Subject: bench pH meter for our teaching labs

Hello,

We equip school laboratories and small dairies. We need a bench pH meter with a built-in magnetic stirrer and a holder that keeps the electrode over the sample. Today people hold the electrode by hand and knock beakers over. We expect to need 20 a year.

It should show pH from 0 to 14 and the sample's temperature, and only the electrode and the stir bar may touch the sample. Samples are 60 to 80 mL in low-form 100 mL beakers, 49 mm across and 69 mm high, stirred at up to 1,000 rpm. The user sets the electrode with one hand and lifts it clear for rinsing; it must stay where it is left. Our electrode has a 12 mm shaft, 123 mm long, under a cap 15.5 mm across and 28 mm high with its neck. With its hanging lead it weighs 50 g. The lead is 0.5 m long and ends in a BNC plug.

Each place on the bench is 200 mm wide and 350 mm deep, cables included, with a shelf 350 mm up. The meter should weigh under 600 g without beaker and adapter. It runs from our 9 V adapter (5.5 x 2.1 mm barrel plug) and may draw 3 W.

Buffer and dilute acid get spilled on it and wiped off; nothing may leak in from above. People will lean on the top with 100 N, press or knock a key with 30 N, and push the holder with 50 N at the end of its travel.

A small prototyping workshop will build it. It can't have moulds made, and one technician assembles everything with hand tools.

Regards

The designer's answer:

**Getting the electrode in and out**

I start with the beaker. Its bore is 46 mm, so 60 mL stands 36 mm deep. The electrode's reference junction lies 10 to 13 mm above its tip and must be wet, while the tip has to stay above the stir bar, which is 8 mm thick. For rinsing, the tip must rise over the rim.

A vertical rod with a sliding clamp would do this, but one hand must hold the electrode while the other works the clamp. A parallelogram arm keeps the electrode upright, at the price of twice the bars and pivots. I choose a plain arm: two links of 102 mm and a head, on three parallel hinges that hold by friction.

The arm stands behind the case, its lowest axis 26 mm behind the rear wall and 7.5 mm above the bench. Standing beside the case it would eat the width that the adapter's plug needs. Standing on the top, it would load the seal.

With the lower link leaning back 31 degrees and the upper one forward 45, the tip is 49 mm above the bench. The bar's top is at 37 and a 60 mL sample reaches 65, so that works. Going up is tighter. With both links upright and the head level, the tip reaches 93.5 mm, and the rim is at 96.5. The user therefore tips the head's nose up: at 16 degrees the tip is at about 120 mm, 23 clear of the rim. Longer links would lift it level, but they raise the load on the two lower hinges. I accept the tilt.

**A hinge that holds and doesn't unscrew itself**

Stretched out behind, the electrode loads the foot's hinge with 0.5 N x 0.288 m = 0.14 N m, and the arm's own weight adds about 0.17. The upper limit comes from tipping: 4.8 N of meter, about 0.11 m from the nearest feet, gives some 0.5 N m. The foot's hinge must hold between 0.31 and 0.5.

The obvious hinge is a bolt that clamps all the leaves together. But then printed leaves must bend until every gap closes, and the moving link drags the nut round. So I squeeze one leaf only. Each hinge has seven leaves on an M3 x 40 stainless bolt. The right knuckle, 3.3 mm thick, is pinched between the outermost finger and a brake shoe, a 0.8 mm stainless washer with a tail keyed into the same link as that finger. The lock nut bears on the shoe and slides in a hexagonal pocket, so nut, shoe and finger turn together. The other leaves run with 0.4 mm gaps.

Three disc springs under the bolt's head keep up the force as the plastic creeps. At 220 N the foot holds 220 x (0.25 x 3.35 + 0.30 x 3.5) mm = 0.42 N m. Elbow and head, set to just under 180 N, hold 0.33, and are asked for about half of that at most. M3 is as large as I can go: its pocket leaves 1.8 mm of wall in a 10 mm leaf, and an M4's would leave 0.9. Knobs cover the springs at the elbow and the head. The foot's bolt is set with a spanner.

Links, head and foot are printed in PETG, which needs no mould. The links lie flat on the printer, so bending runs along the layers. Every hinge bore is drilled through after printing, which puts its leaves in line.

**Holding the electrode, and reading temperature without touching**

The electrode's cap rests on the head, over a 12.3 mm bore. An O-ring in the bore lets the user set it higher. The ring is squeezed by about 12%, and I estimate a grip of 1.7 N on a wet shaft against 0.5 N of weight. A dry shaft may take 7 N. At 84 mm that is 0.59 N m, more than the head's hinge holds, so the user steadies the head while sliding it.

A dipping thermometer is ruled out, so an infrared one looks down from the head, 18 mm from the electrode's axis. Its 5 degree field makes a spot about 12 mm wide at 100 mm. A tilt of 3 degrees puts that spot between the shaft and the glass. Its cable enters from above, so the hole is potted with silicone down to the cable tie.

**Turning the bar through a closed top**

Coils under the beaker would have no moving parts, but need at least two driven phases. A flat brushed motor needs one transistor. It hangs under a printed bridge and turns two 8 x 3 magnets, 16 mm apart with opposite poles up. From the magnets' faces to the bar there are 8.3 mm of air, acrylic, plate and glass. A cup on the bridge surrounds the rotor and ends 0.3 mm under the top, too narrow a gap for a 1 mm wire.

**Keeping the buffer out**

A printed top would hold buffer in its layer lines. I use 3 mm mirror acrylic, laser-cut, flush with the rim. The 0.8 mm joint round it is filled with silicone and struck off level. Below lies a second barrier: foam on a ledge, squeezed from 2 to 1.4 mm by a printed frame. Thirteen screws from below pull on that frame, and the mirror is only taped to it, so nothing pulls on the silvering. The smoked window is stepped and cemented into a rebate. The beaker stands on a printed blue plate with six open holes, bedded in silicone.

The case is one PETG print, 150 x 180 x 24 mm, with 2.4 mm walls. The display lies across its front, the stirrer in the middle and the controller to the left. The amplifier is at the rear, a short coaxial pigtail from the BNC socket. A gain of five turns pH 0 to 14 into 2.5 V plus or minus 7 x 59 mV x 5 = 2.07 V, which fits a 5 V supply. The five keys are turned from acetal, because a printed pin this thin would snap at a knock.

Display, motor, thermometer, switches, sockets and hardware are bought. Both of the arm's cables hang free on its left. The electrode's goes to the BNC socket, with its slack in a loop behind the case; the thermometer's crosses behind the lower link to a nine-way D-sub.

**Putting it together**

Keys go in from inside, then their board drops into its grooves. Foot, sockets and switch follow, then stirrer, boards and display, and all this is tested with the case open. Then come foam, frame, top and silicone. The arm is built from the foot outward: nut and shoe into each link, then the bolt with its springs. For service, the bead is slit, the thirteen screws come out, and top and frame lift off together. The bead must then be run anew, which is the price of a flush top.

**Against the brief**

- Bench place: the depth is met in use, with about 317 mm to the back of the lead's loop. The width is to be tested with the adapter. The meter takes 161 mm over the corner ears and about 166 with the loop, which leaves some 42 mm on the left for the adapter's plug and its cable's bend.
- Shelf: met. The cap reaches 228 mm with the arm as drawn and about 265 with the electrode lifted out, plus the lead's bend. Drawing the electrode right out of the head with the arm as drawn takes just over 350 mm, so for that the meter is pulled forward.
- Mass: 490 g by estimate, to be weighed.
- Workshop: met. None of the pieces made for this meter is moulded, and screws, plugs, glue and solder are all worked by hand.
- Power: to be measured. Stalled at a mean of 5 V, the motor draws up to 0.32 A x 5/6 = 0.27 A, and the 5 V rail 0.05 A: 9 V x 0.32 A = 2.9 W. The controller must hold that mean, or a lower one if the meter draws over 3 W.
- Sample depth: met at rest, with the junction's top 3 mm under a 60 mL sample. The vortex at 1,000 rpm may bare it, which is to be tested; the tip can go almost 12 mm lower before it meets the bar. Lifting clear: met, but with the head tilted.
- Staying put, moved by one hand: to be tested. The foot has 0.42 N m against 0.31 of load and about 0.5 at tipping, creep may take a tenth, and the friction values are assumed.
- Stirring at 1,000 rpm: to be tested. I estimate 0.75 mN m of magnetic pull against 0.2 of drag.
- pH range: met at 25 °C by the voltages above. At 60 °C the slope is 66 mV and the swing 2.31 V, so the amplifier's circuit must be worked out to come within 0.19 V of its rails. The temperature reading is to be tested.
- Only electrode and bar in the sample: met. With the tip at 49 mm, the thermometer's lens is at about 154, and the rim at 96.5.
- Spills from above: not met as drawn, because of the openings in the walls. The top is to be tested: there are two barriers round the edge, but only one at the window and under the plate. The key holes, switch and sockets in the walls are not sealed, and what runs over the rim can reach them. Before release they need a drip edge or seals, which aren't in the model yet.
- 100 N on the top: to be tested. Four pillars help, but the window may sink 1 mm, and the display is 1.2 below it.
- 30 N on a key: sideways, 30 N x 4 mm bends the pin to 31 MPa, which acetal bears. Pressed, the key board sees about 32 MPa, also fine. The small switch between them is to be tested.
- 50 N on the arm at its stop: not met as drawn, because the meter stands loose and tips. The strength of the stops is to be tested, and my chief doubt. At a link's end it makes 5.1 N m, and all stops but the foot's heel meet along an edge 7.8 mm from the axis, so that edge takes 650 N, or more if the next hinge is at its stop too. A free-standing meter tips long before; one that is held down does not. Tipping would throw glass and dilute acid at the user, so before release the meter must get a hold-down to the bench that bears 50 N on the arm at any of its stops, keeps the mass under 600 g and can be released by hand when the electrode is to be drawn out. It isn't drawn yet, because its grip depends on the bench: the buyer has to say whether that may be drilled or has an edge to clamp. The foot's screws must then be worked out with it. If only the case is held, 50 N forward at the elbow, 90 mm above the flange's upper edge, pulls on screws 7.5 mm below that edge: 50 N x 90 / 7.5 = 600 N on the two inserts.

design.py (build123d, millimetres) builds the pieces and their assembly, and ends with product, the parts list, where each made piece names the folder of its shop programs. Its other words: bodies: what moves as one, the first standing still; joins: how the copies of a body hold; joints: a tree, each at 0 in the pose drawn; after: joints that move first; holds_by: the pair that keeps a setting, or hand, or load; lifts_off: kept on by its weight, or free to be pulled out; stops: copies that meet at the end of a range; couples: gears, screws, belts and cables; followers: pushed along until they touch; cables: drawn only; order: each copy with the way it comes from, and how far; show: about six seconds of the product at work; comes_out: pulls right out; in_place: wound, tied or threaded where it sits; carries: the load of its use; yearly: how many are made in a year; spec: the ratings, loads, sizes and flows of such a product; drives: what moves each axis; tools: tool points with their payload. Part 1 of 2:

FILE: design.py
"""PHmetro a bench pH meter with a magnetic stirrer and a hand-set, folding electrode arm."""

import math

from build123d import *


UP = (Align.CENTER, Align.CENTER, Align.MIN)
DOWN = (Align.CENTER, Align.CENTER, Align.MAX)
FLIP = Location((0, 0, 0), (180, 0, 0))
LEAD_IN = 0.4  # chamfer at bores, pockets and spigots

# ---- Case; its heights count from the bench
CASE_W, CASE_D, CASE_H = 150, 180, 24
LIFT = 0.5  # the rubber feet stand this far out of the floor
WALL = 2.4
FLOOR = 2
EAR_D, EAR_T, EAR_GRID = 18, 1.6, (143, 172)  # flat ears at the corners
RIB_PITCH, FLUTE_W, FLUTE_DEPTH = 5.3, 4.5, 0.1  # shallow flutes leave ribs on the front and side walls
RIBS_FRONT, RIBS_SIDE = 27, 33
RUBBER_D, RUBBER_H, RUBBER_GRID = 10, 1.5, (139, 169)
TOP_T, TOP_GAP = 3, 0.8
GASKET_T, GASKET_GAP = 2, 1.4  # the foam is squeezed by 30% at the frame's posts, and by 25% or more between them
FRAME_W, FRAME_T, FRAME_RIB, FRAME_H, FRAME_PLAY = 9, 1.6, 3, 6, 0.3  # flange and rib of the frame under the top
LEDGE_W = 3
FLOOR_Z, RIM_Z = LIFT + FLOOR, LIFT + CASE_H
TOP_Z = RIM_Z - TOP_T
LEDGE_Z = TOP_Z - FRAME_T - GASKET_GAP
BRACE_Z = TOP_Z - FRAME_H - 0.6  # what stands by the walls ends under the frame's rib
ROOM_W, ROOM_D = CASE_W - 2 * WALL, CASE_D - 2 * WALL
TOP_W, TOP_D, TOP_R = ROOM_W - 2 * TOP_GAP, ROOM_D - 2 * TOP_GAP, 1
MOUTH_W, MOUTH_D = ROOM_W - 2 * LEDGE_W, ROOM_D - 2 * LEDGE_W
PILLAR_D, PILLARS = 6, [(-15, -6), (15, -6), (-17, -34), (17, -34)]  # carry the top by the beaker and by the window
BOSS_D, POST_D, PILOT, PILOT_DEPTH, SCREW_HOLE = 6, 4.8, 1.9, 5.6, 2.7  # for 2.2 mm tapping screws
POST_INSET = 3.4  # from the ledge's edge to the frame's posts
POST_X, POST_Y = MOUTH_W / 2 - POST_INSET, MOUTH_D / 2 - POST_INSET
TOP_POSTS = [*[(x, -POST_Y) for x in (-58, -19, 19, 58)], *[(x, POST_Y) for x in (-61, -12, 36)],  # between ports and keys
             *[(-POST_X, y) for y in (-36, 11, 59)], *[(POST_X, y) for y in (-36, 20, 75)]]
POST_SEAT_D, HEAD_BORE, HEAD_SINK = 10, 4.8, 2.2  # the posts are screwed from below
POST_Z = LIFT + HEAD_SINK + FLOOR

# ---- Display: a standard 16 x 2 module, holes 75 x 31
WINDOW_W, WINDOW_D, WINDOW_Y, WINDOW_GAP = 64, 17.5, -55.5, 0.2
WINDOW_R = 1.2  # the cutter of the window's rebate leaves round corners
WINDOW_BRIM, WINDOW_SEAT = 1.5, 1.8  # depth and width of the rebate
LCD_W, LCD_D, LCD_HOLES, LCD_HOLE = 80, 36, (75, 31), 2.5
BEZEL_W, BEZEL_D, BEZEL_H, VIEW_W, VIEW_D = 71.3, 24.3, 7.6, 64.5, 16
LCD_Z = 12.7  # its board's upper face; the bezel stays 1.2 under the top
LCD_PIN, PIN_PITCH = (-32, 15.5), 2.54
I2C_AT, I2C_PLUG_L = (-35.2, 7.8, -6.95), 14  # root of the backpack's four pins
TRIMMER_AT, TRIMMER_W, TRIMMER_WELL = (-6, 6.8), 6.5, 0.8  # the contrast trimmer dips into the floor

# ---- Plate, beaker and stirrer
STIR_Y, STIR_ANGLE = 12, -30
PLATE_W, PLATE_D, PLATE_T, PLATE_R = 87, 55, 3, 2
PLATE_HOLE, PLATE_GRID = 4.5, (30, 42)
PEG_D, PEG_L, PEG_SPAN, PEG_HOLE = 5, 2.6, 70, 5.5  # locate the plate in the top
BEAKER_D, BEAKER_H, GLASS_T, LIP_D, LIP_R, SPOUT_REACH, SPOUT_ANGLE = 49, 69, 1.5, 54, 0.4, 30, 50
BAR_L, BAR_D = 20, 8
MOTOR_D, MOTOR_L, MOTOR_CAP, MOTOR_BOSS, MOTOR_BOSS_H, MOTOR_SCREWS = 24.4, 12.3, 2.5, 6, 1.2, 17  # RF-300
SHAFT_D, SHAFT_L, MOTOR_THREAD_L, MOTOR_SCREW_L = 2, 6, 2.6, 4
MOTOR_Z, MOTOR_WELL = 14.3, 0.8  # the can's face; its back dips into the floor
MOTOR_TAB_X, MOTOR_TAB_Z = -14, -10.7  # ends of its two terminals
BRIDGE_W, BRIDGE_T, BRIDGE_SPAN = 14, 2, 40
CARRIER_L, CARRIER_W, CARRIER_T, SET_SCREW_D, SET_SCREW_L, SET_SCREW_PILOT = 28, 14, 4, 2, 6, 1.7
CARRIER_Z = MOTOR_Z + BRIDGE_T + 0.4
SHROUD_PLAY, SHROUD_WALL, SHROUD_GAP, SHROUD_HOLE = 1, 1.6, 0.3, 3  # round the carrier; its gap to the top is too narrow for a wire
MAGNET_D, MAGNET_T, MAGNET_SPAN, MAGNET_POCKET = 8, 3, 16, 8.4

# ---- Keys in the right wall
KEYS, KEY_PITCH, KEY_Y, KEY_Z = 5, 5.5, -63.5, 6.5
KEY_D, KEY_PROUD, KEY_HOLE = 3.4, 4, 3.7
KEY_FLANGE_D, KEY_FLANGE_T, KEY_GUIDE, KEY_PLAY = 4.8, 1.2, 2, 0.5
SWITCH_SIZE, SWITCH_H, SWITCH_TRAVEL = (3.2, 4.2, 1.8), 2.5, 0.2
KEY_OFFSETS = [(k - (KEYS - 1) / 2) * KEY_PITCH for k in range(KEYS)]
KEY_X = ROOM_W / 2 - KEY_GUIDE - KEY_FLANGE_T  # the keys' inner ends
KEY_L, KEY_TIP_R = CASE_W / 2 + KEY_PROUD - KEY_X, 0.6
KEY_BOARD_X = KEY_X - KEY_PLAY - SWITCH_H  # the key board's switch side

# ---- Circuit boards; sockets are JST PH, given as (ways, x, y, turn)
PCB_T, PCB_R, PCB_Z = 1.6, 2, 7.1
PH_PITCH, PH_H, PH_MATED, PH_HOLE = 2, 6, 8, 0.75
MAIN_SIZE, MAIN_AT = (42, 68), (-41.5, 2)
MAIN_HOLES = [(x, y) for x in (-17, 17) for y in (-30, 30)]
MAIN_SOCKETS = {"power": (2, -9, 29, 0), "motor": (2, 17, 10, 90), "display": (4, -7, -29, 0),
                "keys": (3, 17, -20, 90), "amplifier": (3, 17, 20, 90), "thermometer": (4, 5.5, 29, 0)}
AMP_SIZE, AMP_AT, AMP_HOLES = (52, 28), (1.5, 60), [(-22, 10), (22, -10)]
AMP_SOCKET, COAX_AT, SHIELD_AT, SHIELD_W, SHIELD_H = (3, -16, -9, 180), (-10, 0), (5, 0), 20.5, 3
KEY_BOARD_SIZE, GROOVE_LAP, GROOVE_PLAY, PIER_WALL = (35, 16), 2.8, 0.3, 2.5  # it stands in the grooves of two piers
KEY_BOARD_Z = FLOOR_Z + KEY_BOARD_SIZE[1] / 2
KEY_SOCKET = (3, 0, 3, 0)  # on the back of the key board

# ---- Ports
PORT_Z = 10
BNC_X, BNC_THREAD, BNC_HOLE, BNC_FLAT = -50, 9.5, 9.9, 4.2  # BNC bulkhead, 3/8-32 with one flat
BNC_BARREL, BNC_FRONT, BNC_BACK, BNC_PIN_Z, BNC_LOCK, BNC_PLUG_END = 9.6, 13, 11, 9, 60, 36
JACK_Y, JACK_HOLE, JACK_BACK, JACK_SLEEVE = 73, 8.4, 15, 2.6  # 5.5 x 2.1 barrel socket, M8, in the left wall
NUT_ROOM, NUT_RELIEF = (15, 14), 2  # for the spanner on the nuts of both sockets
ROCKER_Y, ROCKER_CUT, ROCKER_PANEL = 46, (13.7, 8.7), 2  # snap-in cut-out in the left wall
ROCKER_DEPTH, ROCKER_TAB_L, ROCKER_TABS, ROCKER_RIM, ROCKER_TILT = 10.5, 6, (0, 5), 1.5, 11
DSUB_X, DSUB_Z = 54, 11.5
DSUB_POSTS, DSUB_FLANGE, DSUB_CUT, DSUB_PITCH, DSUB_BACK = 25, (30.8, 12.5, 0.8), (19.6, 11), 2.77, 8  # D-sub shell size E
JACK_POST_L = 5
HOOD_T, HOOD_FRONT, HOOD_REAR, HOOD_L, HOOD_EAR = 15, 23, 18, 36, 3
HOOD_SCREWS = [(x, 27) for x in (-6, 6)]  # across and along the hood
HOOD_SINK, HOOD_STEP, HOOD_STEP_L = 1.2, 0.8, 24  # the domed heads stand proud of their seats; a shoulder runs along each flank
BOOT_D, BOOT_R, BOOT_BEND, BOOT_LEAN, BOOT_TAIL = 4.8, 14, 50, 18, 10

# ---- Arm
ARM_W, ARM_T, LINK_L, HEAD_L = 40, 10, 102, 100
FOOT_AXIS = (116, 7.5)  # y and z of the lowest hinge
LOWER_LEAN, UPPER_LEAN, HEAD_LEAN = 11, -28, -92  # from upright, positive to the rear
ROOT = 6  # from a hinge's axis to the roots of its fingers, which are its stops
FOLD = 180 - 2 * math.degrees(math.atan(ARM_T / 2 / ROOT))
KNUCKLES, LEAF_GAP = [(0, 6), (11.4, 15.1)], 0.4  # of the inner link, each side of the middle
FINGERS = [(KNUCKLES[0][1] + LEAF_GAP, KNUCKLES[1][0] - LEAF_GAP), (KNUCKLES[1][1] + LEAF_GAP, ARM_W / 2)]  # of the outer link
# The brake is the right knuckle, squeezed between the rightmost finger and a shoe: a steel washer whose tail is keyed in the outer link.
# The lock nut bears on the shoe alone. Nut, shoe and link slide along the bolt until all bear, so no leaf has to bend and no gap has to fit
SHOE_D, SHOE_T, SHOE_R = 9.6, 0.8, 1.5
TAIL_L, KEYWAY_W, TAIL_PLAY = 20, 6, 0.2  # the tail's length counts from the axis; it has 1 degree of play
SHOE_X = KNUCKLES[1][0]
BRAKE = (SHOE_X + SHOE_T, FINGERS[1][0])
BOLT_D, BOLT_L, BOLT_HEAD, HINGE_BORE = 3, 40, 2, 3.2  # M3, the largest size whose nut leaves a sound wall in a finger
NUT_T, HEX_AF, HEX_POCKET = 2.4, 5.5, 5.6  # nut and head are a push fit in printed pockets
NUT_H, NUT_CROWN = 4, (5.2, 4.4)  # ISO 10511, with its nylon insert
WASHER_D, WASHER_BORE, WASHER_T = 9, 3.2, 0.8  # ISO 7093
DISCS, DISC_D, DISC_BORE, DISC_T = 3, 8, 3.2, 0.5  # 0.7 high when free, stacked alternately
FOOT_DISC_H, DISC_H = 0.61, 0.63  # as set: 220 N at the foot, 180 N at the elbow and the head
DISC_X = ARM_W / 2 + WASHER_T
KNOB_D, KNOB_L = 14, 10
KNOB_RECESS, KNOB_POCKET = 2.4, 4.2  # depths for the springs and for the bolt's head
KNOB_X = DISC_X + DISCS * DISC_H + BOLT_HEAD - KNOB_POCKET
FOOT_H, FOOT_SOLE, HEEL = 17, 1.4, (7, 23)  # the heel stops the lower link when it lies flat
HEEL_FEET = [(x, 16) for x in (-12, 12)]  # rubber feet under the heel, from the foot's axis
FLANGE_W, FLANGE_T, FOOT_SCREWS, TONGUE = 66, 6, (-28, 28), (8, 1.6, 8)  # screwed on from behind, beside the arm
INSERT_D, INSERT_L, INSERT_BOSS, FOOT_SCREW_L, FOOT_WASHER_T = 4, 6, (9, 6), 12, 0.5  # M3 heat-set inserts in the rear wall
GUSSET_T, GUSSET_L, GUSSET_TAIL, GUSSET_H = 2, 9, 25, 2  # brace the inserts' bosses against the floor

# ---- Head, electrode and thermometer; lengths count from the head's hinge
SEAT_AT, SEAT_BORE = 84, 12.3  # for a standard 12 mm laboratory electrode
# The grip ring, of 50 Shore A, is squeezed by 12% between the shaft and its groove's floor. It holds a wet shaft with about 1.7 N, against
# a payload of 0.5 N, and a dry one with about 7 N: the head is steadied by hand while the electrode is slid
RING_BORE, RING_CORD, GROOVE_D, GROOVE_W, GROOVE_SLOPE = 11.5, 1.5, 14.6, 2, 40
PROBE_D, PROBE_L, GUARD_L = 12, 123, 10
CAP_D, CAP_H, NECK_D, NECK_H = 15.5, 21, (8.5, 7.5), 7
STEM_D, BULB_D, JUNCTION_X, POTTED = 5, 7, 3.7, 8  # inside the electrode
SENSOR_AT, CAN_D, CAN_H, LENS_D, LENS_H = 66, 8.2, 5.5, 5.6, 2.5  # a stepped can, which stands out whole under the head
SENSOR_TILT = 3  # toward the electrode: the spot, 12 across, falls on the liquid between the shaft and the glass
SENSOR_W, SENSOR_BACK, SENSOR_SCREW, SENSOR_NOSE = 11.5, -15.5, 7, 9.5  # its board, from the can's middle
SH_AT, SH_SOCKET, SH_PLUG, SH_INSET, SH_PITCH = -14.5, (6, 4.25, 2.9), (5, 5, 1.9), 1.25, 1  # JST SH on the board's back
WIRE_ROOM, WIRE_ROOF = (8.5, 19), 2.6  # pocket in the head for the plug, the cores and the tie
LEAD_AT, LEAD_D, LEAD_HOLE = 63, 2.8, 3.3
POTTING_D, POTTING_CROWN = 6, 0.4  # silicone round the thermometer's cable, crowned so that drips run off
TIE_W, TIE_T = 2.5, 1
BIGHT_X, BIGHT_Y, BIGHT_R = -58, 195, 26  # the slack of the electrode's lead lies behind the case; it lets the electrode be drawn right out


def reach(start, lean, length):
    return start[0] + length * math.sin(math.radians(lean)), start[1] + length * math.cos(math.radians(lean))


ELBOW_AXIS = reach(FOOT_AXIS, LOWER_LEAN, LINK_L)
HEAD_AXIS = reach(ELBOW_AXIS, UPPER_LEAN, LINK_L)


def rear_wall(x, z):
    """On the rear wall's outside: z points out of it, y down."""
    return Location((x, CASE_D / 2, z), (-90, 0, 0))


def left_wall(y):
    """On the left wall's outside: z points out of it, y down."""
    return Plane((-CASE_W / 2, y, PORT_Z), (0, 1, 0), (-1, 0, 0)).location


def along_x(x):
    """On a hinge's axis, with z pointing to the right."""
    return Location((x, 0, 0), (0, 90, 0))


def on_board(socket):
    _, x, y, turn = socket
    return Location((x, y, PCB_T), (0, 0, turn))


def pin_row(ways, pitch=PH_PITCH):
    return [(k - (ways - 1) / 2) * pitch for k in range(ways)]


ROCKER, JACK = left_wall(ROCKER_Y), left_wall(JACK_Y)
KEY_BOARD = Plane((KEY_BOARD_X - PCB_T, KEY_Y, KEY_BOARD_Z), (0, 1, 0), (1, 0, 0)).location
KEY_PLUG = KEY_BOARD * Location((*KEY_SOCKET[1:3], 0), (180, 0, 0))
MAIN, AMP = Location((*MAIN_AT, PCB_Z)), Location((*AMP_AT, PCB_Z))
LCD, MOTOR = Location((0, WINDOW_Y, LCD_Z)), Location((0, STIR_Y, MOTOR_Z))
CARRIER = Location((0, STIR_Y, CARRIER_Z), (0, 0, STIR_ANGLE))
SET_SCREW = Location((0, -CARRIER_W / 2, CARRIER_T / 2), (90, 0, 0))  # on the carrier
BNC, DSUB = rear_wall(BNC_X, PORT_Z), rear_wall(DSUB_X, DSUB_Z)
DSUB_PLUG = DSUB * Location((0, 0, DSUB_FLANGE[2] + JACK_POST_L))
BOOT = DSUB_PLUG * Location((0, 0, DSUB_FLANGE[2] + HOOD_L), (0, 0, -90 - BOOT_LEAN))
BOOT_TURN = Location((BOOT_R, 0, 0), (0, BOOT_BEND, 0)) * Location((-BOOT_R, 0, 0))
LOWER = Location((0, *FOOT_AXIS), (-LOWER_LEAN, 0, 0))
UPPER = Location((0, *ELBOW_AXIS), (-UPPER_LEAN, 0, 0))
HEAD = Location((0, *HEAD_AXIS), (-HEAD_LEAN, 0, 0))
ELECTRODE = HEAD * Location((0, ARM_T / 2, SEAT_AT), (-90, 0, 0))
LEAD_SEAT = Location((0, ARM_T / 2, LEAD_AT), (-90, 0, 0))  # on the head's top face
SENSOR_SEAT = Location((0, PCB_T - ARM_T / 2, SENSOR_AT), (90 - SENSOR_TILT, 0, 0))  # in the head
SENSOR = HEAD * SENSOR_SEAT
SENSOR_SOCKET = Location((0, SH_AT, -SH_SOCKET[2] / 2), (-90, 0, 0))  # on the thermometer's board, open toward the cable
SENSOR_PLUG = SENSOR * SENSOR_SOCKET * Location((0, 0, SH_INSET))
TIE = HEAD * Location((0, ARM_T / 2 - WIRE_ROOF, LEAD_AT), (90, 0, 0))
BEAKER_Z = RIM_Z + PLATE_T
BAR = Location((0, STIR_Y, BEAKER_Z + GLASS_T + BAR_D / 2), (0, 0, STIR_ANGLE))


# ---------------------------------------------------------------- case and top


def make_case():
    board_bosses = [(at[0] + x, at[1] + y) for at, holes in ((MAIN_AT, MAIN_HOLES), (AMP_AT, AMP_HOLES)) for x, y in holes]
    bridge_bosses = [(0, STIR_Y + y) for y in pin_row(2, BRIDGE_SPAN)]
    display_posts = [(x, WINDOW_Y + y) for x in pin_row(2, LCD_HOLES[0]) for y in pin_row(2, LCD_HOLES[1])]
    floor, flute_r = Plane.XY.offset(FLOOR_Z), FLUTE_W ** 2 / 8 / FLUTE_DEPTH + FLUTE_DEPTH / 2
    with BuildPart() as case:
        with BuildSketch(Plane.XY.offset(LIFT)):  # ribbed outline
            Rectangle(CASE_W, CASE_D)
            with Locations((0, FLUTE_DEPTH - CASE_D / 2 - flute_r)), GridLocations(RIB_PITCH, 0, RIBS_FRONT, 1):
                Circle(flute_r, mode=Mode.SUBTRACT)
            with GridLocations(CASE_W + 2 * (flute_r - FLUTE_DEPTH), RIB_PITCH, 2, RIBS_SIDE):
                Circle(flute_r, mode=Mode.SUBTRACT)
            with Locations((-CASE_W / 2, ROCKER_Y), (-CASE_W / 2, JACK_Y)):  # plain lands for the power switch and jack
                Rectangle(WALL, 3 * RIB_PITCH, align=(Align.MIN, Align.CENTER))
        extrude(amount=CASE_H)
        with Locations(floor):
            Box(ROOM_W, ROOM_D, CASE_H, align=UP, mode=Mode.SUBTRACT)
        with Locations((0, 0, LIFT)), GridLocations(*EAR_GRID, 2, 2):
            Cylinder(EAR_D / 2, EAR_T, align=UP)
        with BuildPart():  # ledge for the gasket, sloped below, so that it prints without support
            with Locations((0, 0, LEDGE_Z)):
                Box(ROOM_W + 2, ROOM_D + 2, LEDGE_W + LEAD_IN, align=DOWN)
                Box(MOUTH_W, MOUTH_D, LEAD_IN, align=DOWN, mode=Mode.SUBTRACT)
            with BuildSketch(Plane.XY.offset(LEDGE_Z - LEAD_IN - LEDGE_W)):
                Rectangle(ROOM_W, ROOM_D)
            with BuildSketch(Plane.XY.offset(LEDGE_Z - LEAD_IN)):
                Rectangle(MOUTH_W, MOUTH_D)
            loft(ruled=True, mode=Mode.SUBTRACT)

        # bosses for the boards, the motor bridge and the display
        for places, top, d in ((board_bosses, PCB_Z, BOSS_D), (bridge_bosses, MOTOR_Z, BOSS_D), (display_posts, LCD_Z - PCB_T, POST_D)):
            with Locations([(x, y, top) for x, y in places]):
                Cylinder(d / 2, top - FLOOR_Z, align=DOWN)
                CounterSinkHole(PILOT / 2, PILOT / 2 + LEAD_IN, PILOT_DEPTH, 90)
        with BuildSketch(floor), Locations(PILLARS):
            Circle(PILLAR_D / 2)
        extrude(amount=TOP_Z - FLOOR_Z)
        with BuildSketch(floor), Locations(TOP_POSTS):  # seats of the frame's posts
            Circle(POST_SEAT_D / 2)
        extrude(amount=POST_Z - FLOOR_Z)
        with Locations([Location((x, y, LIFT), (180, 0, 0)) for x, y in TOP_POSTS]):
            CounterBoreHole(SCREW_HOLE / 2, HEAD_BORE / 2, HEAD_SINK, POST_Z - LIFT)
        with Locations((0, STIR_Y, FLOOR_Z)):  # well for the motor
            Cylinder(MOTOR_D / 2 + 0.5, MOTOR_WELL, align=DOWN, mode=Mode.SUBTRACT)
        with Locations((TRIMMER_AT[0], WINDOW_Y + TRIMMER_AT[1], FLOOR_Z)):  # well for the display's trimmer
            Box(TRIMMER_W + 2, TRIMMER_W + 2, TRIMMER_WELL, align=DOWN, mode=Mode.SUBTRACT)
        with Locations((0, 0, LIFT)), GridLocations(*RUBBER_GRID, 2, 2):  # seats of the rubber feet
            Cylinder(RUBBER_D / 2 + 0.2, RUBBER_H - LIFT, align=UP, mode=Mode.SUBTRACT)

        # key guide, and two grooved piers and a kerb that take the keys' push on the key board
        inward, back = (Align.MAX, Align.CENTER, Align.MIN), KEY_BOARD_X - PCB_T
        with Locations((ROOM_W / 2, KEY_Y, FLOOR_Z)):
            Box(KEY_GUIDE, KEY_BOARD_SIZE[0], 2 * (KEY_Z - FLOOR_Z), align=inward)
            with GridLocations(0, KEY_BOARD_SIZE[0] + PIER_WALL - GROOVE_LAP, 1, 2):
                Box(ROOM_W / 2 - back + PIER_WALL, GROOVE_LAP + PIER_WALL, BRACE_Z - FLOOR_Z, align=inward)
        with Locations((back, KEY_Y, FLOOR_Z)):
            Box(2, KEY_BOARD_SIZE[0], 1.4, align=inward)
        with BuildSketch(Plane((back, KEY_Y, FLOOR_Z), (1, 0, 0), (0, -1, 0))):
            wide, high = PCB_T + GROOVE_PLAY, BRACE_Z - FLOOR_Z
            Polygon((0, 0), (wide, 0), (wide, high - LEAD_IN), (wide + LEAD_IN, high), (-LEAD_IN, high), (0, high - LEAD_IN), align=None)
        extrude(amount=(KEY_BOARD_SIZE[0] + GROOVE_PLAY) / 2, both=True, mode=Mode.SUBTRACT)
        with Locations([Location((KEY_X + KEY_FLANGE_T, KEY_Y + y, KEY_Z), (0, 90, 0)) for y in KEY_OFFSETS]):
            Cylinder(KEY_HOLE / 2, KEY_GUIDE + WALL, align=UP, mode=Mode.SUBTRACT)

        # pad, bosses, gussets, groove and insert holes for the arm's foot
        forward = (Align.CENTER, Align.MAX, Align.MIN)
        with Locations((0, ROOM_D / 2, FLOOR_Z)):
            Box(FLANGE_W, LEDGE_W, LEDGE_Z - FLOOR_Z, align=forward)
            with Locations([(x, 0) for x in FOOT_SCREWS]):
                Box(*INSERT_BOSS, BRACE_Z - FLOOR_Z, align=forward)
        with BuildSketch(*[Plane((x, ROOM_D / 2 - INSERT_BOSS[1], FLOOR_Z), (0, 1, 0), (1, 0, 0)) for x in FOOT_SCREWS]):
            Polygon((0, 0), (0, BRACE_Z - FLOOR_Z), (-GUSSET_L, GUSSET_H), (-GUSSET_TAIL, GUSSET_H), (-GUSSET_TAIL, 0), align=None)
        extrude(amount=GUSSET_T / 2, both=True)
        with Locations((0, CASE_D / 2, LIFT)):
            Box(TONGUE[0] + 0.4, TONGUE[1] + 0.2, TONGUE[2] + 0.4, align=forward, mode=Mode.SUBTRACT)
        with Locations([rear_wall(x, PORT_Z) for x in FOOT_SCREWS]):
            CounterSinkHole(INSERT_D / 2, INSERT_D / 2 + LEAD_IN, INSERT_L + 1, 90)

        # ports: BNC and D-sub in the rear wall, power jack and switch in the left one
        with BuildSketch(Plane(BNC)):
            Circle(BNC_HOLE / 2)
            with Locations((0, -BNC_FLAT)):
                Rectangle(BNC_HOLE, 2, align=(Align.CENTER, Align.MAX), mode=Mode.SUBTRACT)
        with BuildSketch(Plane(JACK)):
            Circle(JACK_HOLE / 2)
        with BuildSketch(Plane(DSUB)):
            Rectangle(*DSUB_CUT)
            with GridLocations(DSUB_POSTS, 0, 2, 1):
                Circle(1.6)
        with BuildSketch(Plane(ROCKER)):
            Rectangle(*ROCKER_CUT)
        extrude(amount=-WALL - LEDGE_W, mode=Mode.SUBTRACT)
        with Locations(ROCKER * Location((0, 0, -ROCKER_PANEL))):  # the wall is thinned for the switch's catches
            Box(ROCKER_CUT[0] + 4, ROCKER_CUT[1], WALL - ROCKER_PANEL, align=DOWN, mode=Mode.SUBTRACT)
        with Locations([port * Location((0, 0, -WALL)) for port in (BNC, JACK)]):  # the ledge's slope gives way to the nuts
            Box(*NUT_ROOM, NUT_RELIEF, align=DOWN, mode=Mode.SUBTRACT)
    return case.part


def make_gasket():  # closed-cell foam at its free thickness: the floor of the edge seal, and a second barrier under the frame's flange
    with BuildPart() as gasket:
        with BuildSketch():
            RectangleRounded(ROOM_W, ROOM_D, TOP_R)
            RectangleRounded(MOUTH_W, MOUTH_D, TOP_R, mode=Mode.SUBTRACT)
        extrude(amount=GASKET_T)
    return gasket.part


def make_edge_seal():  # struck off flush with rim and top, so that spills wipe off; it reaches the gasket, past the silvering's edge and the tape
    with BuildPart() as seal:
        with BuildSketch():
            Rectangle(ROOM_W, ROOM_D)
            RectangleRounded(TOP_W, TOP_D, TOP_R, mode=Mode.SUBTRACT)
        extrude(amount=LEDGE_Z + GASKET_T - RIM_Z)
    return seal.part


def make_top_frame():  # it alone bears the gasket's push, so nothing pulls on the mirror's backing; its posts set the squeeze
    rib_w, rib_d = MOUTH_W - 2 * FRAME_PLAY, MOUTH_D - 2 * FRAME_PLAY
    with BuildPart() as frame:
        with BuildSketch():  # rib, which centres it in the ledge
            RectangleRounded(rib_w, rib_d, 2 * TOP_R)
            Rectangle(rib_w - 2 * FRAME_RIB, rib_d - 2 * FRAME_RIB, mode=Mode.SUBTRACT)
        extrude(amount=-FRAME_H)
        chamfer(frame.faces().sort_by(Axis.Z)[0].outer_wire().edges(), LEAD_IN)
        with BuildSketch():  # flange, between the top and the gasket
            RectangleRounded(TOP_W, TOP_D, TOP_R)
            RectangleRounded(TOP_W - 2 * FRAME_W, TOP_D - 2 * FRAME_W, TOP_R, mode=Mode.SUBTRACT)
        extrude(amount=-FRAME_T)
        with Locations(TOP_POSTS):
            Cylinder(BOSS_D / 2, TOP_Z - POST_Z, align=DOWN)
        chamfer(frame.edges().group_by(Axis.Z)[0], LEAD_IN)
        with Locations([Location((x, y, POST_Z - TOP_Z), (180, 0, 0)) for x, y in TOP_POSTS]):
            CounterSinkHole(PILOT / 2, PILOT / 2 + LEAD_IN, PILOT_DEPTH, 90)
        with Locations((KEY_BOARD_X - PCB_T / 2, KEY_Y, -FRAME_T)):  # the rib gives way to the key board, and a pad keeps it down in its grooves
            Box(PCB_T + 4 * GROOVE_PLAY, KEY_BOARD_SIZE[0] + 2 * GROOVE_PLAY, FRAME_H, align=DOWN, mode=Mode.SUBTRACT)
            Box(2 * PCB_T, KEY_BOARD_SIZE[0] / 2, TOP_Z - FRAME_T - FLOOR_Z - KEY_BOARD_SIZE[1] - 0.2, align=DOWN)
    return frame.part


def make_top():
    with BuildPart() as top:
        with BuildSketch():
            RectangleRounded(TOP_W, TOP_D, TOP_R)
            with Locations((0, WINDOW_Y)):
                RectangleRounded(WINDOW_W - 2 * WINDOW_SEAT, WINDOW_D - 2 * WINDOW_SEAT, TOP_R / 2, mode=Mode.SUBTRACT)
            with Locations((0, STIR_Y)), GridLocations(PEG_SPAN, 0, 2, 1):
                Circle(PEG_HOLE / 2, mode=Mode.SUBTRACT)
        extrude(amount=TOP_T)
        with BuildSketch(Plane.XY.offset(TOP_T)), Locations((0, WINDOW_Y)):  # rebate: the window is cemented on bare acrylic, clear of the silvering
            RectangleRounded(WINDOW_W, WINDOW_D, WINDOW_R)
        extrude(amount=-WINDOW_BRIM, mode=Mode.SUBTRACT)
    return top.part


def make_window():  # stepped: its brim lies in the top's rebate and seals there
    with BuildPart() as window:
        with BuildSketch():
            RectangleRounded(WINDOW_W - 2 * (WINDOW_SEAT + WINDOW_GAP), WINDOW_D - 2 * (WINDOW_SEAT + WINDOW_GAP), WINDOW_R - WINDOW_GAP)
        extrude(amount=TOP_T - WINDOW_BRIM)
        with BuildSketch(Plane.XY.offset(TOP_T)):
            RectangleRounded(WINDOW_W - 2 * WINDOW_GAP, WINDOW_D - 2 * WINDOW_GAP, WINDOW_R - WINDOW_GAP)
        extrude(amount=-WINDOW_BRIM)
    return window.part


def make_plate():
    with BuildPart() as plate:
        with BuildSketch():
            RectangleRounded(PLATE_W, PLATE_D, PLATE_R)
        extrude(amount=PLATE_T)
        chamfer(plate.edges().group_by(Axis.Z)[-1], LEAD_IN)
        with Locations((0, 0, PLATE_T)), GridLocations(*PLATE_GRID, 3, 2):
            CounterSinkHole(PLATE_HOLE / 2, PLATE_HOLE / 2 + LEAD_IN, counter_sink_angle=90)
        with GridLocations(PEG_SPAN, 0, 2, 1):
            Cylinder(PEG_D / 2, PEG_L, align=DOWN)
        chamfer(plate.edges().group_by(Axis.Z)[0], LEAD_IN)
    return plate.part


def make_key():
    with BuildPart() as key:
        Cylinder(KEY_FLANGE_D / 2, KEY_FLANGE_T, align=UP)
        Cylinder(KEY_D / 2, KEY_L, align=UP)
        fillet(key.edges().group_by(Axis.Z)[-1], KEY_TIP_R)
    return key.part


# ---------------------------------------------------------------- arm


def make_leaf_room(gaps, way):
    """What a hinge end loses: the slots between its leaves, the bore, and the lead-ins of both. Its tip points to way * z."""
    r, bore = ARM_T / 2, HINGE_BORE / 2
    with BuildPart() as room:
        Cylinder(bore, ARM_W, rotation=(0, 90, 0))
        for x0, x1 in gaps:
            with Locations(((x0 + x1) / 2, 0, 0)):
                Box(x1 - x0, ARM_T + 2, 2 * ROOT)
            with BuildSketch():  # the bolt comes from the right
                Polygon((x0 - LEAD_IN, 0), (x0, 0), (x0, bore + LEAD_IN), (x0 - LEAD_IN, bore), align=None)
            revolve(axis=Axis.X)
            with BuildSketch(Plane.XY.rotated((140 - way * 90, 0, 0))):
                Polygon((x0, r - LEAD_IN), (x1, r - LEAD_IN), (x1 + 1, r + 1 - LEAD_IN), (x0 - 1, r + 1 - LEAD_IN), align=None)
            revolve(axis=Axis.X, revolution_arc=80)
    return room.part


def both_sides(spans):
    return [*spans, *[(-x1, -x0) for x0, x1 in spans]]


FORK_SLOTS = [(-FINGERS[0][0], FINGERS[0][0]), *both_sides([(FINGERS[0][1], FINGERS[1][0])])]
KNUCKLE_SLOTS = [(-ARM_W / 2 - 1, -KNUCKLES[1][1]), (-KNUCKLES[1][0], -KNUCKLES[0][1]), (KNUCKLES[0][1], BRAKE[0]), (BRAKE[1], ARM_W / 2 + 1)]


def make_bar(length, ends):
    """The flat bar of a link or the head, along z, with round hinge ends at (z, way); +y is the side on the printer's bed."""
    r = ARM_T / 2
    with BuildPart() as bar:
        with BuildSketch(Plane.YZ):
            Rectangle(ARM_T, length, align=(Align.CENTER, Align.MIN))
            for z, way in ends:
                with Locations((0, z)):
                    Circle(r)
                # the round leaves the bed at 45 degrees
                Polygon((0, z), (r, z), (r, z + way * r * math.tan(math.pi / 8)), (r * math.sqrt(0.5), z + way * r * math.sqrt(0.5)), align=None)
        extrude(amount=ARM_W / 2, both=True)
        add(make_leaf_room(FORK_SLOTS, -1), mode=Mode.SUBTRACT)
        with Locations(along_x(ARM_W / 2)):
            CounterSinkHole(HINGE_BORE / 2, HINGE_BORE / 2 + LEAD_IN, 1, 90)
        with BuildSketch(Plane.YZ.offset(FINGERS[0][0])):  # pocket right through one finger, in which the nut slides but can't turn
            RegularPolygon(HEX_POCKET / 2, 6, major_radius=False, rotation=30)
        extrude(amount=FINGERS[0][1] - FINGERS[0][0], mode=Mode.SUBTRACT)
        with Locations((SHOE_X + SHOE_T / 2, 0, ROOT)):  # keyway for the shoe's tail, with room along the bolt to follow wear
            Box(SHOE_T + 2 * LEAF_GAP, KEYWAY_W, TAIL_L + LEAF_GAP - ROOT, align=UP, mode=Mode.SUBTRACT)
    return bar.part


def make_brake_shoe():  # the rounded end of its tail leads it into the keyway
    with BuildPart() as shoe:
        with BuildSketch() as outline:
            Circle(SHOE_D / 2)
            Rectangle(TAIL_L, KEYWAY_W - TAIL_PLAY, align=(Align.MAX, Align.CENTER))
            fillet(outline.vertices().filter_by_position(Axis.X, -TAIL_L - 1, 0), SHOE_R)
            Circle(HINGE_BORE / 2, mode=Mode.SUBTRACT)
        extrude(amount=SHOE_T)
    return shoe.part


def make_link():
    with BuildPart() as link:
        add(make_bar(LINK_L, [(0, -1), (LINK_L, 1)]))
        with Locations((0, 0, LINK_L)):
            add(make_leaf_room(KNUCKLE_SLOTS, 1), mode=Mode.SUBTRACT)
    return link.part


def make_head():
    bore, groove, half = SEAT_BORE / 2, GROOVE_D / 2, ARM_T / 2
    rise = (groove - bore) * math.tan(math.radians(GROOVE_SLOPE))
    with BuildPart() as head:
        add(make_bar(HEAD_L, [(0, -1)]))
        chamfer(head.faces().sort_by(Axis.Z)[-1].edges(), LEAD_IN)
        with BuildSketch(Plane.XY.offset(SEAT_AT)):  # electrode bore, with a groove for the O-ring that grips the shaft
            Polygon((0, -half), (bore + LEAD_IN, -half), (bore, LEAD_IN - half), (bore, -GROOVE_W / 2 - rise), (groove, -GROOVE_W / 2),
                    (groove, GROOVE_W / 2), (bore, GROOVE_W / 2), (bore, half - LEAD_IN), (bore + LEAD_IN, half), (0, half), align=None)
        revolve(axis=Axis((0, 0, SEAT_AT), (0, 1, 0)), mode=Mode.SUBTRACT)
        with BuildSketch(Plane(SENSOR_SEAT)), Locations((0, (SENSOR_NOSE + SENSOR_BACK) / 2)):  # recess that aims the thermometer's board
            RectangleRounded(SENSOR_W + 0.6, SENSOR_NOSE - SENSOR_BACK + 0.6, 1)
        extrude(amount=half, mode=Mode.SUBTRACT)
        with BuildSketch(Plane.XZ.offset(WIRE_ROOF - half)), Locations((0, SENSOR_AT + SH_AT - 0.5)):  # the board shuts the wires' pocket
            RectangleRounded(*WIRE_ROOM, 1, align=(Align.CENTER, Align.MIN))
        extrude(amount=ARM_T, mode=Mode.SUBTRACT)
        with Locations(SENSOR_SEAT), Locations((0, SENSOR_SCREW)):
            CounterSinkHole(PILOT / 2, PILOT / 2 + LEAD_IN, PILOT_DEPTH, 90)
        with Locations(LEAD_SEAT):  # way of the thermometer's cable, with a well for its potting
            CounterSinkHole(LEAD_HOLE / 2, POTTING_D / 2, WIRE_ROOF + 1, 90)
    return head.part


def make_lead_potting():  # fills the well and the hole down to the tie, so that no drip reaches the thermometer's board
    lead, hole, well = LEAD_D / 2, LEAD_HOLE / 2, POTTING_D / 2
    with BuildPart() as potting:
        with BuildSketch(Plane.XZ):
            Polygon((lead, -WIRE_ROOF), (hole, -WIRE_ROOF), (hole, hole - well), (well, 0), (lead, POTTING_CROWN), align=None)
        revolve(axis=Axis.Z)
    return potting.part


def make_foot():
    r, wall, sole = ARM_T / 2, CASE_D / 2 - FOOT_AXIS[0], LIFT - FOOT_AXIS[1]
    with BuildPart() as foot:
        with BuildSketch(Plane.YZ):
            Polygon((wall, sole), (r, sole), (r, 0), (0, r), (-ROOT - 2, r), (wall + 10, sole + FOOT_H), (wall, sole + FOOT_H), align=None)
            Circle(r)
        extrude(amount=ARM_W / 2, both=True)
        add(make_leaf_room(KNUCKLE_SLOTS, 1), rotation=(-90, 0, 0), mode=Mode.SUBTRACT)
        with BuildSketch(Plane.YZ):  # sole and heel, clear of the bench like the case's floor
            Polygon((wall, sole), (HEEL[1], sole), (HEEL[1], -r), (HEEL[0], -r), (HEEL[0], sole + FOOT_SOLE), (wall, sole + FOOT_SOLE), align=None)
        extrude(amount=ARM_W / 2, both=True)
        with Locations([(x, y, sole) for x, y in HEEL_FEET]):
            Cylinder(RUBBER_D / 2 + 0.2, RUBBER_H - LIFT, align=UP, mode=Mode.SUBTRACT)
        with Locations((0, wall, sole)):  # flange, and the tongue that locates it in the rear wall
            Box(FLANGE_W, FLANGE_T, FOOT_H, align=(Align.CENTER, Align.MIN, Align.MIN))
            Box(*TONGUE, align=(Align.CENTER, Align.MAX, Align.MIN))
        chamfer(foot.faces().sort_by(Axis.Y)[0].edges().filter_by(Axis.Z), LEAD_IN)
        fillet([e for e in foot.edges().filter_by(Axis.Z) if abs(e.center().Y - wall - FLANGE_T) < 0.01], 1.5)
        with Locations([Location((x, wall + FLANGE_T, PORT_Z - FOOT_AXIS[1]), (-90, 0, 0)) for x in FOOT_SCREWS]):
            Hole(1.7, FLANGE_T)  # for M3
    return foot.part


def make_knob():
    with BuildPart() as knob:
        Cylinder(KNOB_D / 2, KNOB_L, align=UP)
        chamfer(knob.edges().filter_by(GeomType.CIRCLE), LEAD_IN)
        with BuildSketch():  # takes the bolt's head
            RegularPolygon(HEX_POCKET / 2, 6, major_radius=False)
        extrude(amount=KNOB_POCKET, mode=Mode.SUBTRACT)
        with Locations(FLIP):  # covers the springs and their washer
            CounterSinkHole(WASHER_D / 2 + 0.3, WASHER_D / 2 + 0.3 + LEAD_IN, KNOB_RECESS, 90)
    return knob.part


# ---------------------------------------------------------------- stirrer and boards


def make_motor_bridge():
    room = CARRIER_L / 2 + SHROUD_PLAY
    with BuildPart() as bridge:
        with BuildSketch():
            SlotCenterToCenter(BRIDGE_SPAN, BRIDGE_W, rotation=90)
        extrude(amount=BRIDGE_T)
        Cylinder(room + SHROUD_WALL, TOP_Z - SHROUD_GAP - MOTOR_Z, align=UP)  # shroud: a cup, lidded by the top, that keeps all wires off the rotor
        with Locations((0, 0, BRIDGE_T)):
            Cylinder(room, TOP_Z - MOTOR_Z, align=UP, mode=Mode.SUBTRACT)
        chamfer(bridge.edges().group_by(Axis.Z)[-1], LEAD_IN)
        with Locations(MOTOR.inverse() * CARRIER * SET_SCREW):  # way in for the set screw and its key
            Cylinder(SHROUD_HOLE / 2, room, align=UP, mode=Mode.SUBTRACT)
        Hole(MOTOR_BOSS / 2 + 0.2)  # centres the motor
        with GridLocations(0, BRIDGE_SPAN, 1, 2):
            Hole(SCREW_HOLE / 2)
        with Locations((0, 0, BRIDGE_T)), GridLocations(0, MOTOR_SCREWS, 1, 2):
            CounterSinkHole(1.1, 2.25, counter_sink_angle=90)
    return bridge.part


def make_magnet_carrier():
    with BuildPart() as carrier:
        with BuildSketch():
            SlotOverall(CARRIER_L, CARRIER_W)
        extrude(amount=CARRIER_T)
        chamfer(carrier.edges().group_by(Axis.Z)[0], LEAD_IN)
        with Locations(FLIP):
            CounterSinkHole(SHAFT_D / 2, SHAFT_D / 2 + 0.3, counter_sink_angle=90)
        with Locations((0, 0, CARRIER_T)), GridLocations(MAGNET_SPAN, 0, 2, 1):
            CounterSinkHole(MAGNET_POCKET / 2, MAGNET_POCKET / 2 + LEAD_IN, MAGNET_T, 90)
        with Locations(SET_SCREW):
            Hole(SET_SCREW_PILOT / 2, CARRIER_W / 2)  # the set screw forms its own thread, which keeps it from shaking loose
    return carrier.part


def make_board(size, holes, sockets):
    with BuildPart() as board:
        with BuildSketch():
            RectangleRounded(*size, PCB_R)
            for hole in holes:
                with Locations(hole):
                    Circle(SCREW_HOLE / 2, mode=Mode.SUBTRACT)
            for ways, x, y, turn in sockets:
                with Locations(Location((x, y), turn)), GridLocations(PH_PITCH, 0, ways, 1):
                    Circle(PH_HOLE / 2, mode=Mode.SUBTRACT)
        extrude(amount=PCB_T)
    return board.part


def make_controller_board():
    return make_board(MAIN_SIZE, MAIN_HOLES, MAIN_SOCKETS.values())


def make_amplifier_board():
    return make_board(AMP_SIZE, AMP_HOLES, [AMP_SOCKET])


def make_key_board():
    return make_board(KEY_BOARD_SIZE, [], [KEY_SOCKET])


# ---------------------------------------------------------------- bought: electrode, glassware, sensor


def make_electrode_cap():
    with BuildPart() as cap:
        Cylinder(CAP_D / 2, CAP_H, align=UP)
        fillet(cap.edges().group_by(Axis.Z)[-1], 1)
        with Locations((0, 0, CAP_H)):
            Cone(NECK_D[0] / 2, NECK_D[1] / 2, NECK_H, align=UP)
        fillet(cap.edges().group_by(Axis.Z)[-1], 0.8)
        Cylinder(PROBE_D / 2, POTTED, align=UP, mode=Mode.SUBTRACT)
    return cap.part


def make_electrode_body():
    shut = GUARD_L - PROBE_L
    with BuildPart() as body:
        with Locations((0, 0, -PROBE_L)):
            Cylinder(PROBE_D / 2, PROBE_L + POTTED, align=UP)
            chamfer(body.edges().group_by(Axis.Z)[0], LEAD_IN)
            Cylinder(PROBE_D / 2 - 1.2, PROBE_L + POTTED, align=UP, mode=Mode.SUBTRACT)
            with PolarLocations(0, 2, 20, 180):  # four teeth guard the bulb
                Box(PROBE_D + 2, 4.5, GUARD_L - 2, align=UP, mode=Mode.SUBTRACT)
        with Locations((0, 0, shut)):  # floor of the reference chamber
            Cylinder(PROBE_D / 2 - 1, 3, align=UP)
            Cylinder(STEM_D / 2, 3, align=UP, mode=Mode.SUBTRACT)
            with Locations((JUNCTION_X, 0)):
                Cylinder(0.8, 3, align=UP, mode=Mode.SUBTRACT)
    return body.part


def make_electrode_glass():
    middle = BULB_D / 2 + 1 - PROBE_L
    with BuildPart() as glass:
        for less, mode in ((0, Mode.ADD), (0.5, Mode.SUBTRACT)):
            with Locations((0, 0, middle)):
                Sphere(BULB_D / 2 - less, mode=mode)
                Cylinder(STEM_D / 2 - less, POTTED - middle, align=UP, mode=mode)
    return glass.part


def make_electrode_wires():  # chlorided silver: one in the bulb, one in the reference chamber
    with BuildPart() as wires:
        with Locations((0, 0, POTTED)):
            Cylinder(0.4, PROBE_L + POTTED - BULB_D / 2 - 1, align=DOWN)
            with Locations((JUNCTION_X, 0)):
                Cylinder(0.4, PROBE_L - 2 * GUARD_L, align=DOWN)
    return wires.part


def make_electrode_junction():
    with BuildPart() as junction, Locations((JUNCTION_X, 0, GUARD_L - PROBE_L)):
        Cylinder(0.8, 3, align=UP)
    return junction.part


def make_beaker():
    with BuildPart() as beaker:
        for less, mode in ((0, Mode.ADD), (GLASS_T, Mode.SUBTRACT)):
            r, lip = BEAKER_D / 2 - less, LIP_D / 2 - less
            with BuildSketch(Plane.XZ) as side:
                with BuildLine():
                    Polyline((r, BEAKER_H - 7), (r, less), (0, less), (0, BEAKER_H), (lip, BEAKER_H))
                    TangentArc((r, BEAKER_H - 7), (lip, BEAKER_H), tangent=(0, 1))
                make_face()
                fillet(side.vertices().group_by(Axis.Y)[0].sort_by(Axis.X)[-1], 6 - less)
            revolve(axis=Axis.Z, mode=mode)
            for z, tip in ((BEAKER_H - 14, BEAKER_D / 2 - 1), (BEAKER_H - 5, BEAKER_D / 2 + 1.5), (BEAKER_H, SPOUT_REACH)):  # spout
                with BuildSketch(Plane.XY.offset(z)), Locations((0, tip - 8)):
                    Circle(8 - less)
            loft(mode=mode)
        fillet(beaker.faces().sort_by(Axis.Z)[-1].edges(), LIP_R)  # fire-polished lip
    return beaker.part


def make_stir_bar():
    with BuildPart() as bar:
        Cylinder(BAR_D / 2, BAR_L, rotation=(0, 90, 0))
        fillet(bar.edges().filter_by(GeomType.CIRCLE), 3)
    return bar.part


def make_thermometer_board():
    with BuildPart() as board:
        with BuildSketch(), Locations((0, SENSOR_BACK)):
            RectangleRounded(SENSOR_W, SENSOR_NOSE - SENSOR_BACK, 1.5, align=(Align.CENTER, Align.MIN))
        extrude(amount=PCB_T)
        with Locations((0, SENSOR_SCREW)):
            Hole(1.25)
    return board.part


def make_thermometer_can():  # TO-39, with a lens tube
    with BuildPart() as can, Locations((0, 0, PCB_T)):
        Cylinder(4.55, 0.5, align=UP)
        Cylinder(CAN_D / 2, CAN_H, align=UP)
        fillet(can.edges().group_by(Axis.Z)[-1], 0.5)
        Cylinder(LENS_D / 2, CAN_H + LENS_H, align=UP)
        fillet(can.edges().group_by(Axis.Z)[-1], 0.5)
        with Locations((0, 0, CAN_H + LENS_H)):
            Cylinder(1.75, 0.3, align=DOWN, mode=Mode.SUBTRACT)  # infrared lens
    return can.part


def make_thermometer_socket():
    with BuildPart() as socket:
        Box(SH_SOCKET[0], SH_SOCKET[2], SH_SOCKET[1], align=UP)
        with Locations((0, 0, SH_INSET)):
            Box(SH_PLUG[0] + 0.1, SH_PLUG[2] + 0.1, SH_PLUG[1], align=UP, mode=Mode.SUBTRACT)
    return socket.part


def make_thermometer_plug():
    with BuildPart() as plug:
        Box(SH_PLUG[0], SH_PLUG[2], SH_PLUG[1], align=UP)
        with Locations((0, 0, SH_PLUG[1])):
            Box(SH_PLUG[0] + 2, SH_PLUG[2], 1, align=DOWN)  # ears to pull it by
    return plug.part


# ---------------------------------------------------------------- bought: motor, display, switches


def make_motor():
    with BuildPart() as motor:
        Cylinder(MOTOR_D / 2, MOTOR_L - MOTOR_CAP, align=DOWN)
        fillet(motor.edges().group_by(Axis.Z)[-1], 0.9)
        with Locations((0, 0, -MOTOR_L)):
            Cylinder(MOTOR_D / 2 - 0.5, MOTOR_CAP, align=UP)  # end cap
        Cylinder(MOTOR_BOSS / 2, MOTOR_BOSS_H, align=UP)
        Cylinder(SHAFT_D / 2 + 0.02, 2 * MOTOR_L - 2, mode=Mode.SUBTRACT)
        with GridLocations(0, MOTOR_SCREWS, 1, 2):
            Cylinder(1, MOTOR_THREAD_L, align=DOWN, mode=Mode.SUBTRACT)
        with Locations([(MOTOR_TAB_X, y, MOTOR_TAB_Z) for y in pin_row(2)]):
            Box(3, 1.2, 0.4, align=(Align.MIN, Align.CENTER, Align.CENTER))
    return motor.part


def make_motor_shaft():
    with BuildPart() as shaft:
        with Locations((0, 0, SHAFT_L)):
            Cylinder(SHAFT_D / 2, SHAFT_L + MOTOR_L - 1, align=DOWN)
        chamfer(shaft.edges().group_by(Axis.Z)[-1], 0.2)
    return shaft.part


def make_display_board():
    with BuildPart() as board:
        Box(LCD_W, LCD_D, PCB_T, align=DOWN)
        with GridLocations(*LCD_HOLES, 2, 2):
            Hole(LCD_HOLE / 2)
    return board.part


def make_display_bezel():
    with BuildPart() as bezel:
        Box(BEZEL_W, BEZEL_D, BEZEL_H, align=UP)
        Box(BEZEL_W - 1, BEZEL_D - 1, BEZEL_H - 0.5, align=UP, mode=Mode.SUBTRACT)
        Box(VIEW_W, VIEW_D, BEZEL_H, align=UP, mode=Mode.SUBTRACT)
    return bezel.part


def make_display_screen():
    with BuildPart() as screen:
        Box(BEZEL_W - 1, BEZEL_D - 1, BEZEL_H - 0.5, align=UP)
        with Locations((0, 0, BEZEL_H - 0.5)), GridLocations(3.55, 5.95, 16, 2):
            Box(2.95, 5.55, 0.25, align=UP)  # fields of dots
    return screen.part

def make_display_backpack():
    x, y, back = LCD_PIN[0] + 7.5 * PIN_PITCH, I2C_AT[1], -PCB_T - 2.5
    with BuildPart() as backpack:
        with Locations((x, LCD_PIN[1], -PCB_T)):
            Box(16 * PIN_PITCH, 2.5, 2.5, align=DOWN)  # header
        with Locations((x, y, back)):
            Box(41.5, 19, PCB_T, align=DOWN)
        with Locations((*TRIMMER_AT, back - PCB_T)):
            Box(TRIMMER_W, TRIMMER_W, 4.8, align=DOWN)  # contrast trimmer
        with Locations((x - 6, y - 1, back - PCB_T)):
            Box(7.5, 10.3, 2.4, align=DOWN)  # port expander
        with Locations(I2C_AT):
            Box(4, 4 * PIN_PITCH, 2.5, align=(Align.MIN, Align.CENTER, Align.CENTER))
            with GridLocations(0, PIN_PITCH, 1, 4):
                Cylinder(0.32, 6, rotation=(0, -90, 0), align=UP)  # ground, supply, data, clock
    return backpack.part


def make_display_plug():
    with BuildPart() as plug:
        Box(2.5, 4 * PIN_PITCH, I2C_PLUG_L, align=UP)
        with GridLocations(0, PIN_PITCH, 1, 4):
            Cylinder(0.32, 7, align=UP, mode=Mode.SUBTRACT)
    return plug.part


def make_switch_body():
    with BuildPart() as body:
        Box(*SWITCH_SIZE, align=UP)
        with GridLocations(2.15, 4.2, 2, 2):
            Box(0.5, 0.6, 0.3, align=UP)  # terminals
        with Locations((0, 0, SWITCH_SIZE[2] - 0.6 - SWITCH_TRAVEL)):
            Cylinder(1.15, 1, align=UP, mode=Mode.SUBTRACT)
    return body.part


def make_switch_button():
    with BuildPart() as button, Locations((0, 0, SWITCH_H)):
        Cylinder(1.1, SWITCH_H - SWITCH_SIZE[2] + 0.6, align=DOWN)
    return button.part


def make_rocker_housing():
    long, wide = ROCKER_CUT[0] - 0.5, ROCKER_CUT[1] - 0.5
    with BuildPart() as housing:
        Box(15, 10.5, ROCKER_RIM, align=UP)
        fillet(housing.edges().filter_by(Axis.Z), 1)
        Box(long, wide, ROCKER_DEPTH, align=DOWN)
        with BuildSketch(Plane.XZ):  # catches
            Polygon((long / 2 - 0.1, -1.4), (long / 2 + 0.7, -ROCKER_PANEL - 0.4), (long / 2 - 0.1, -7), align=None)
            mirror(about=Plane.YZ)
        extrude(amount=1.9, both=True)
        with Locations((0, 0, -4)):
            Box(long - 2, wide - 1.4, 8, align=UP, mode=Mode.SUBTRACT)
        with Locations((0, 0, ROCKER_RIM / 2)):
            Cylinder(0.65, wide - 0.5, rotation=(90, 0, 0), mode=Mode.SUBTRACT)
        with Locations([(x, 0, -ROCKER_DEPTH) for x in ROCKER_TABS]):
            Box(0.8, 2.8, ROCKER_TAB_L, align=DOWN)
    return housing.part


def make_rocker():
    r, slope = ROCKER_CUT[0] / 2 - 1.4, math.tan(math.radians(ROCKER_TILT))
    with BuildPart() as rocker:
        with BuildSketch(Plane(Location((0, 0, ROCKER_RIM / 2), (0, -ROCKER_TILT, 0)) * Plane.XZ.location)):
            Circle(r)
            Polygon((0, 1), (r, 1 + r * slope), (r, -2), (-r, -2), (-r, 1 + r * slope), align=None, mode=Mode.INTERSECT)
        extrude(amount=ROCKER_CUT[1] / 2 - 1.1, both=True)
        with Locations((0, 0, ROCKER_RIM / 2)):
            Cylinder(0.6, ROCKER_CUT[1] - 1.1, rotation=(90, 0, 0))
    return rocker.part


# ---------------------------------------------------------------- bought: sockets and plugs


def make_ph_socket(ways):
    with BuildPart() as socket:
        with Locations((0, -0.55)):
            Box(PH_PITCH * ways + 1.9, 4.5, PH_H, align=UP)
        with Locations((0, -0.55, 1.5)):
            Box(PH_PITCH * ways + 0.7, 3.3, PH_H, align=UP, mode=Mode.SUBTRACT)
        with Locations((0, -2.5, 1.5)):  # keyway
            Box(PH_PITCH * ways - 2.6, 1, PH_H, align=UP, mode=Mode.SUBTRACT)
        with Locations((0, 0, -3.4)), GridLocations(PH_PITCH, 0, ways, 1):
            Cylinder(0.25, 8.4, align=UP)
    return socket.part


def make_ph_plug(ways):
    with BuildPart() as plug, Locations((0, 0, 1.5)):
        with Locations((0, -0.55)):
            Box(PH_PITCH * ways + 0.6, 3.2, PH_MATED - 1.5, align=UP)
        with Locations((0, -2.4)):  # key
            Box(PH_PITCH * ways - 2.8, 0.8, PH_MATED - 1.5, align=UP)
        with GridLocations(PH_PITCH, 0, ways, 1):
            Cylinder(0.25, 4, align=UP, mode=Mode.SUBTRACT)
    return plug.part


def make_coax_socket():  # U.FL
    with BuildPart() as socket:
        Box(2.6, 2.6, 0.35, align=UP)
        Cylinder(1, 1.25, align=UP)
    return socket.part


def make_coax_plug():
    with BuildPart() as plug:
        with Locations((0, 0, 0.35)):
            Cylinder(1.4, 2, align=UP)
            Cylinder(1, 0.9, align=UP, mode=Mode.SUBTRACT)
        with Locations((-1, 0, 1.8)):
            Cylinder(0.7, 2.5, rotation=(0, -90, 0), align=UP)
    return plug.part


def make_shield():
    with BuildPart() as shield:
        Box(SHIELD_W, SHIELD_W, SHIELD_H, align=UP)
        Box(SHIELD_W - 0.4, SHIELD_W - 0.4, SHIELD_H - 0.2, align=UP, mode=Mode.SUBTRACT)
    return shield.part


def make_bnc_socket():
    with BuildPart() as socket:
        Cylinder(BNC_THREAD / 2, BNC_BACK - 3, align=DOWN)
        with Locations((0, 0.2 - BNC_FLAT, 0)):
            Box(BNC_THREAD, 2, BNC_BACK, align=(Align.CENTER, Align.MAX, Align.MAX), mode=Mode.SUBTRACT)
        Cylinder(1.5, BNC_BACK, align=DOWN)  # crimp ferrule of the pigtail
        Cylinder(6.35, 2, align=UP)
        Cylinder(BNC_BARREL / 2, BNC_FRONT, align=UP)
        with Locations((0, 0, BNC_PIN_Z)):
            Cylinder(1, BNC_BARREL + 1.8, rotation=(0, 90, 0))  # bayonet pins
        with Locations((0, 0, BNC_FRONT)):
            Cylinder(4.1, 7, align=DOWN, mode=Mode.SUBTRACT)
    return socket.part


def make_bnc_plug():
    with BuildPart() as plug:
        with Locations((0, 0, 5)):
            Cylinder(6.2, 8, align=UP)
            with Locations((0, 0, 8)):
                Cylinder(7.15, 6, align=UP)  # grip of the coupling ring
            Cylinder(4, 18, align=UP)
            Cylinder(BNC_BARREL / 2 + 0.1, BNC_FRONT - 5, align=UP, mode=Mode.SUBTRACT)
        with Locations((0, 0, BNC_FRONT)):
            Cylinder(4.1, 6.5, align=DOWN)  # sprung outer contact
        for turn in (0, 180):  # bayonet slots
            with BuildSketch(Plane.XZ.rotated((0, 0, turn - 13))), Locations((6, BNC_PIN_Z)):
                Rectangle(2.4, 2.1)
            revolve(axis=Axis.Z, revolution_arc=BNC_LOCK + 26, mode=Mode.SUBTRACT)
            with PolarLocations(6, 1, turn + BNC_LOCK), Locations((0, 0, BNC_PIN_Z)):
                Box(3, 2.3, 5, align=DOWN, mode=Mode.SUBTRACT)
    return plug.part


def make_bnc_boot():
    with BuildPart() as boot, Locations((0, 0, 23)):
        Cone(4, 2.2, BNC_PLUG_END - 23, align=UP)
    return boot.part


def make_power_jack():
    with BuildPart() as jack:
        Cylinder(5, 2, align=UP)
        Cylinder(4, 8, align=DOWN)
        Cylinder(3.25, JACK_BACK - 4, align=DOWN)
        with Locations((0, 0, 2)):
            Cylinder(2.9, 10, align=DOWN, mode=Mode.SUBTRACT)
        with Locations((0, 0, -8)):
            Cylinder(1, 8.5, align=UP)
        with Locations((0, 0, -JACK_BACK), (0, -JACK_SLEEVE, -JACK_BACK)):  # tags of the pin and the sleeve
            Box(2, 0.4, 4, align=UP)
    return jack.part


def d_shape(wide, high):
    with BuildSketch() as d:
        Trapezoid(wide + 0.8, high, 80)
        fillet(d.vertices(), 2.4)
    return d.sketch.mirror(Plane.XZ)


def dsub_contacts():
    return [(x, y) for ways, y in ((5, -1.42), (4, 1.42)) for x in pin_row(ways, DSUB_PITCH)]


def make_dsub_socket():
    with BuildPart() as socket:
        with BuildSketch():
            RectangleRounded(*DSUB_FLANGE[:2], 1)
            with GridLocations(DSUB_POSTS, 0, 2, 1):
                Circle(1.55, mode=Mode.SUBTRACT)
        extrude(amount=DSUB_FLANGE[2])
        extrude(d_shape(16.3, 7.9), DSUB_FLANGE[2] + JACK_POST_L - 0.2, dir=(0, 0, 1))
        extrude(d_shape(DSUB_CUT[0] - 0.6, DSUB_CUT[1] - 0.4), DSUB_BACK - 3.5, dir=(0, 0, -1))
        with Locations(dsub_contacts()):
            Cylinder(0.7, DSUB_BACK, align=DOWN)  # solder cups
    return socket.part


def make_dsub_shell():
    with BuildPart() as shell:
        with BuildSketch():
            RectangleRounded(*DSUB_FLANGE[:2], 1)
            with GridLocations(DSUB_POSTS, 0, 2, 1):
                Circle(1.55, mode=Mode.SUBTRACT)
        extrude(amount=DSUB_FLANGE[2])
        extrude(d_shape(17.3, 8.8), JACK_POST_L - 0.4, dir=(0, 0, -1))
        extrude(d_shape(16.4, 8), JACK_POST_L, dir=(0, 0, -1), mode=Mode.SUBTRACT)
    return shell.part
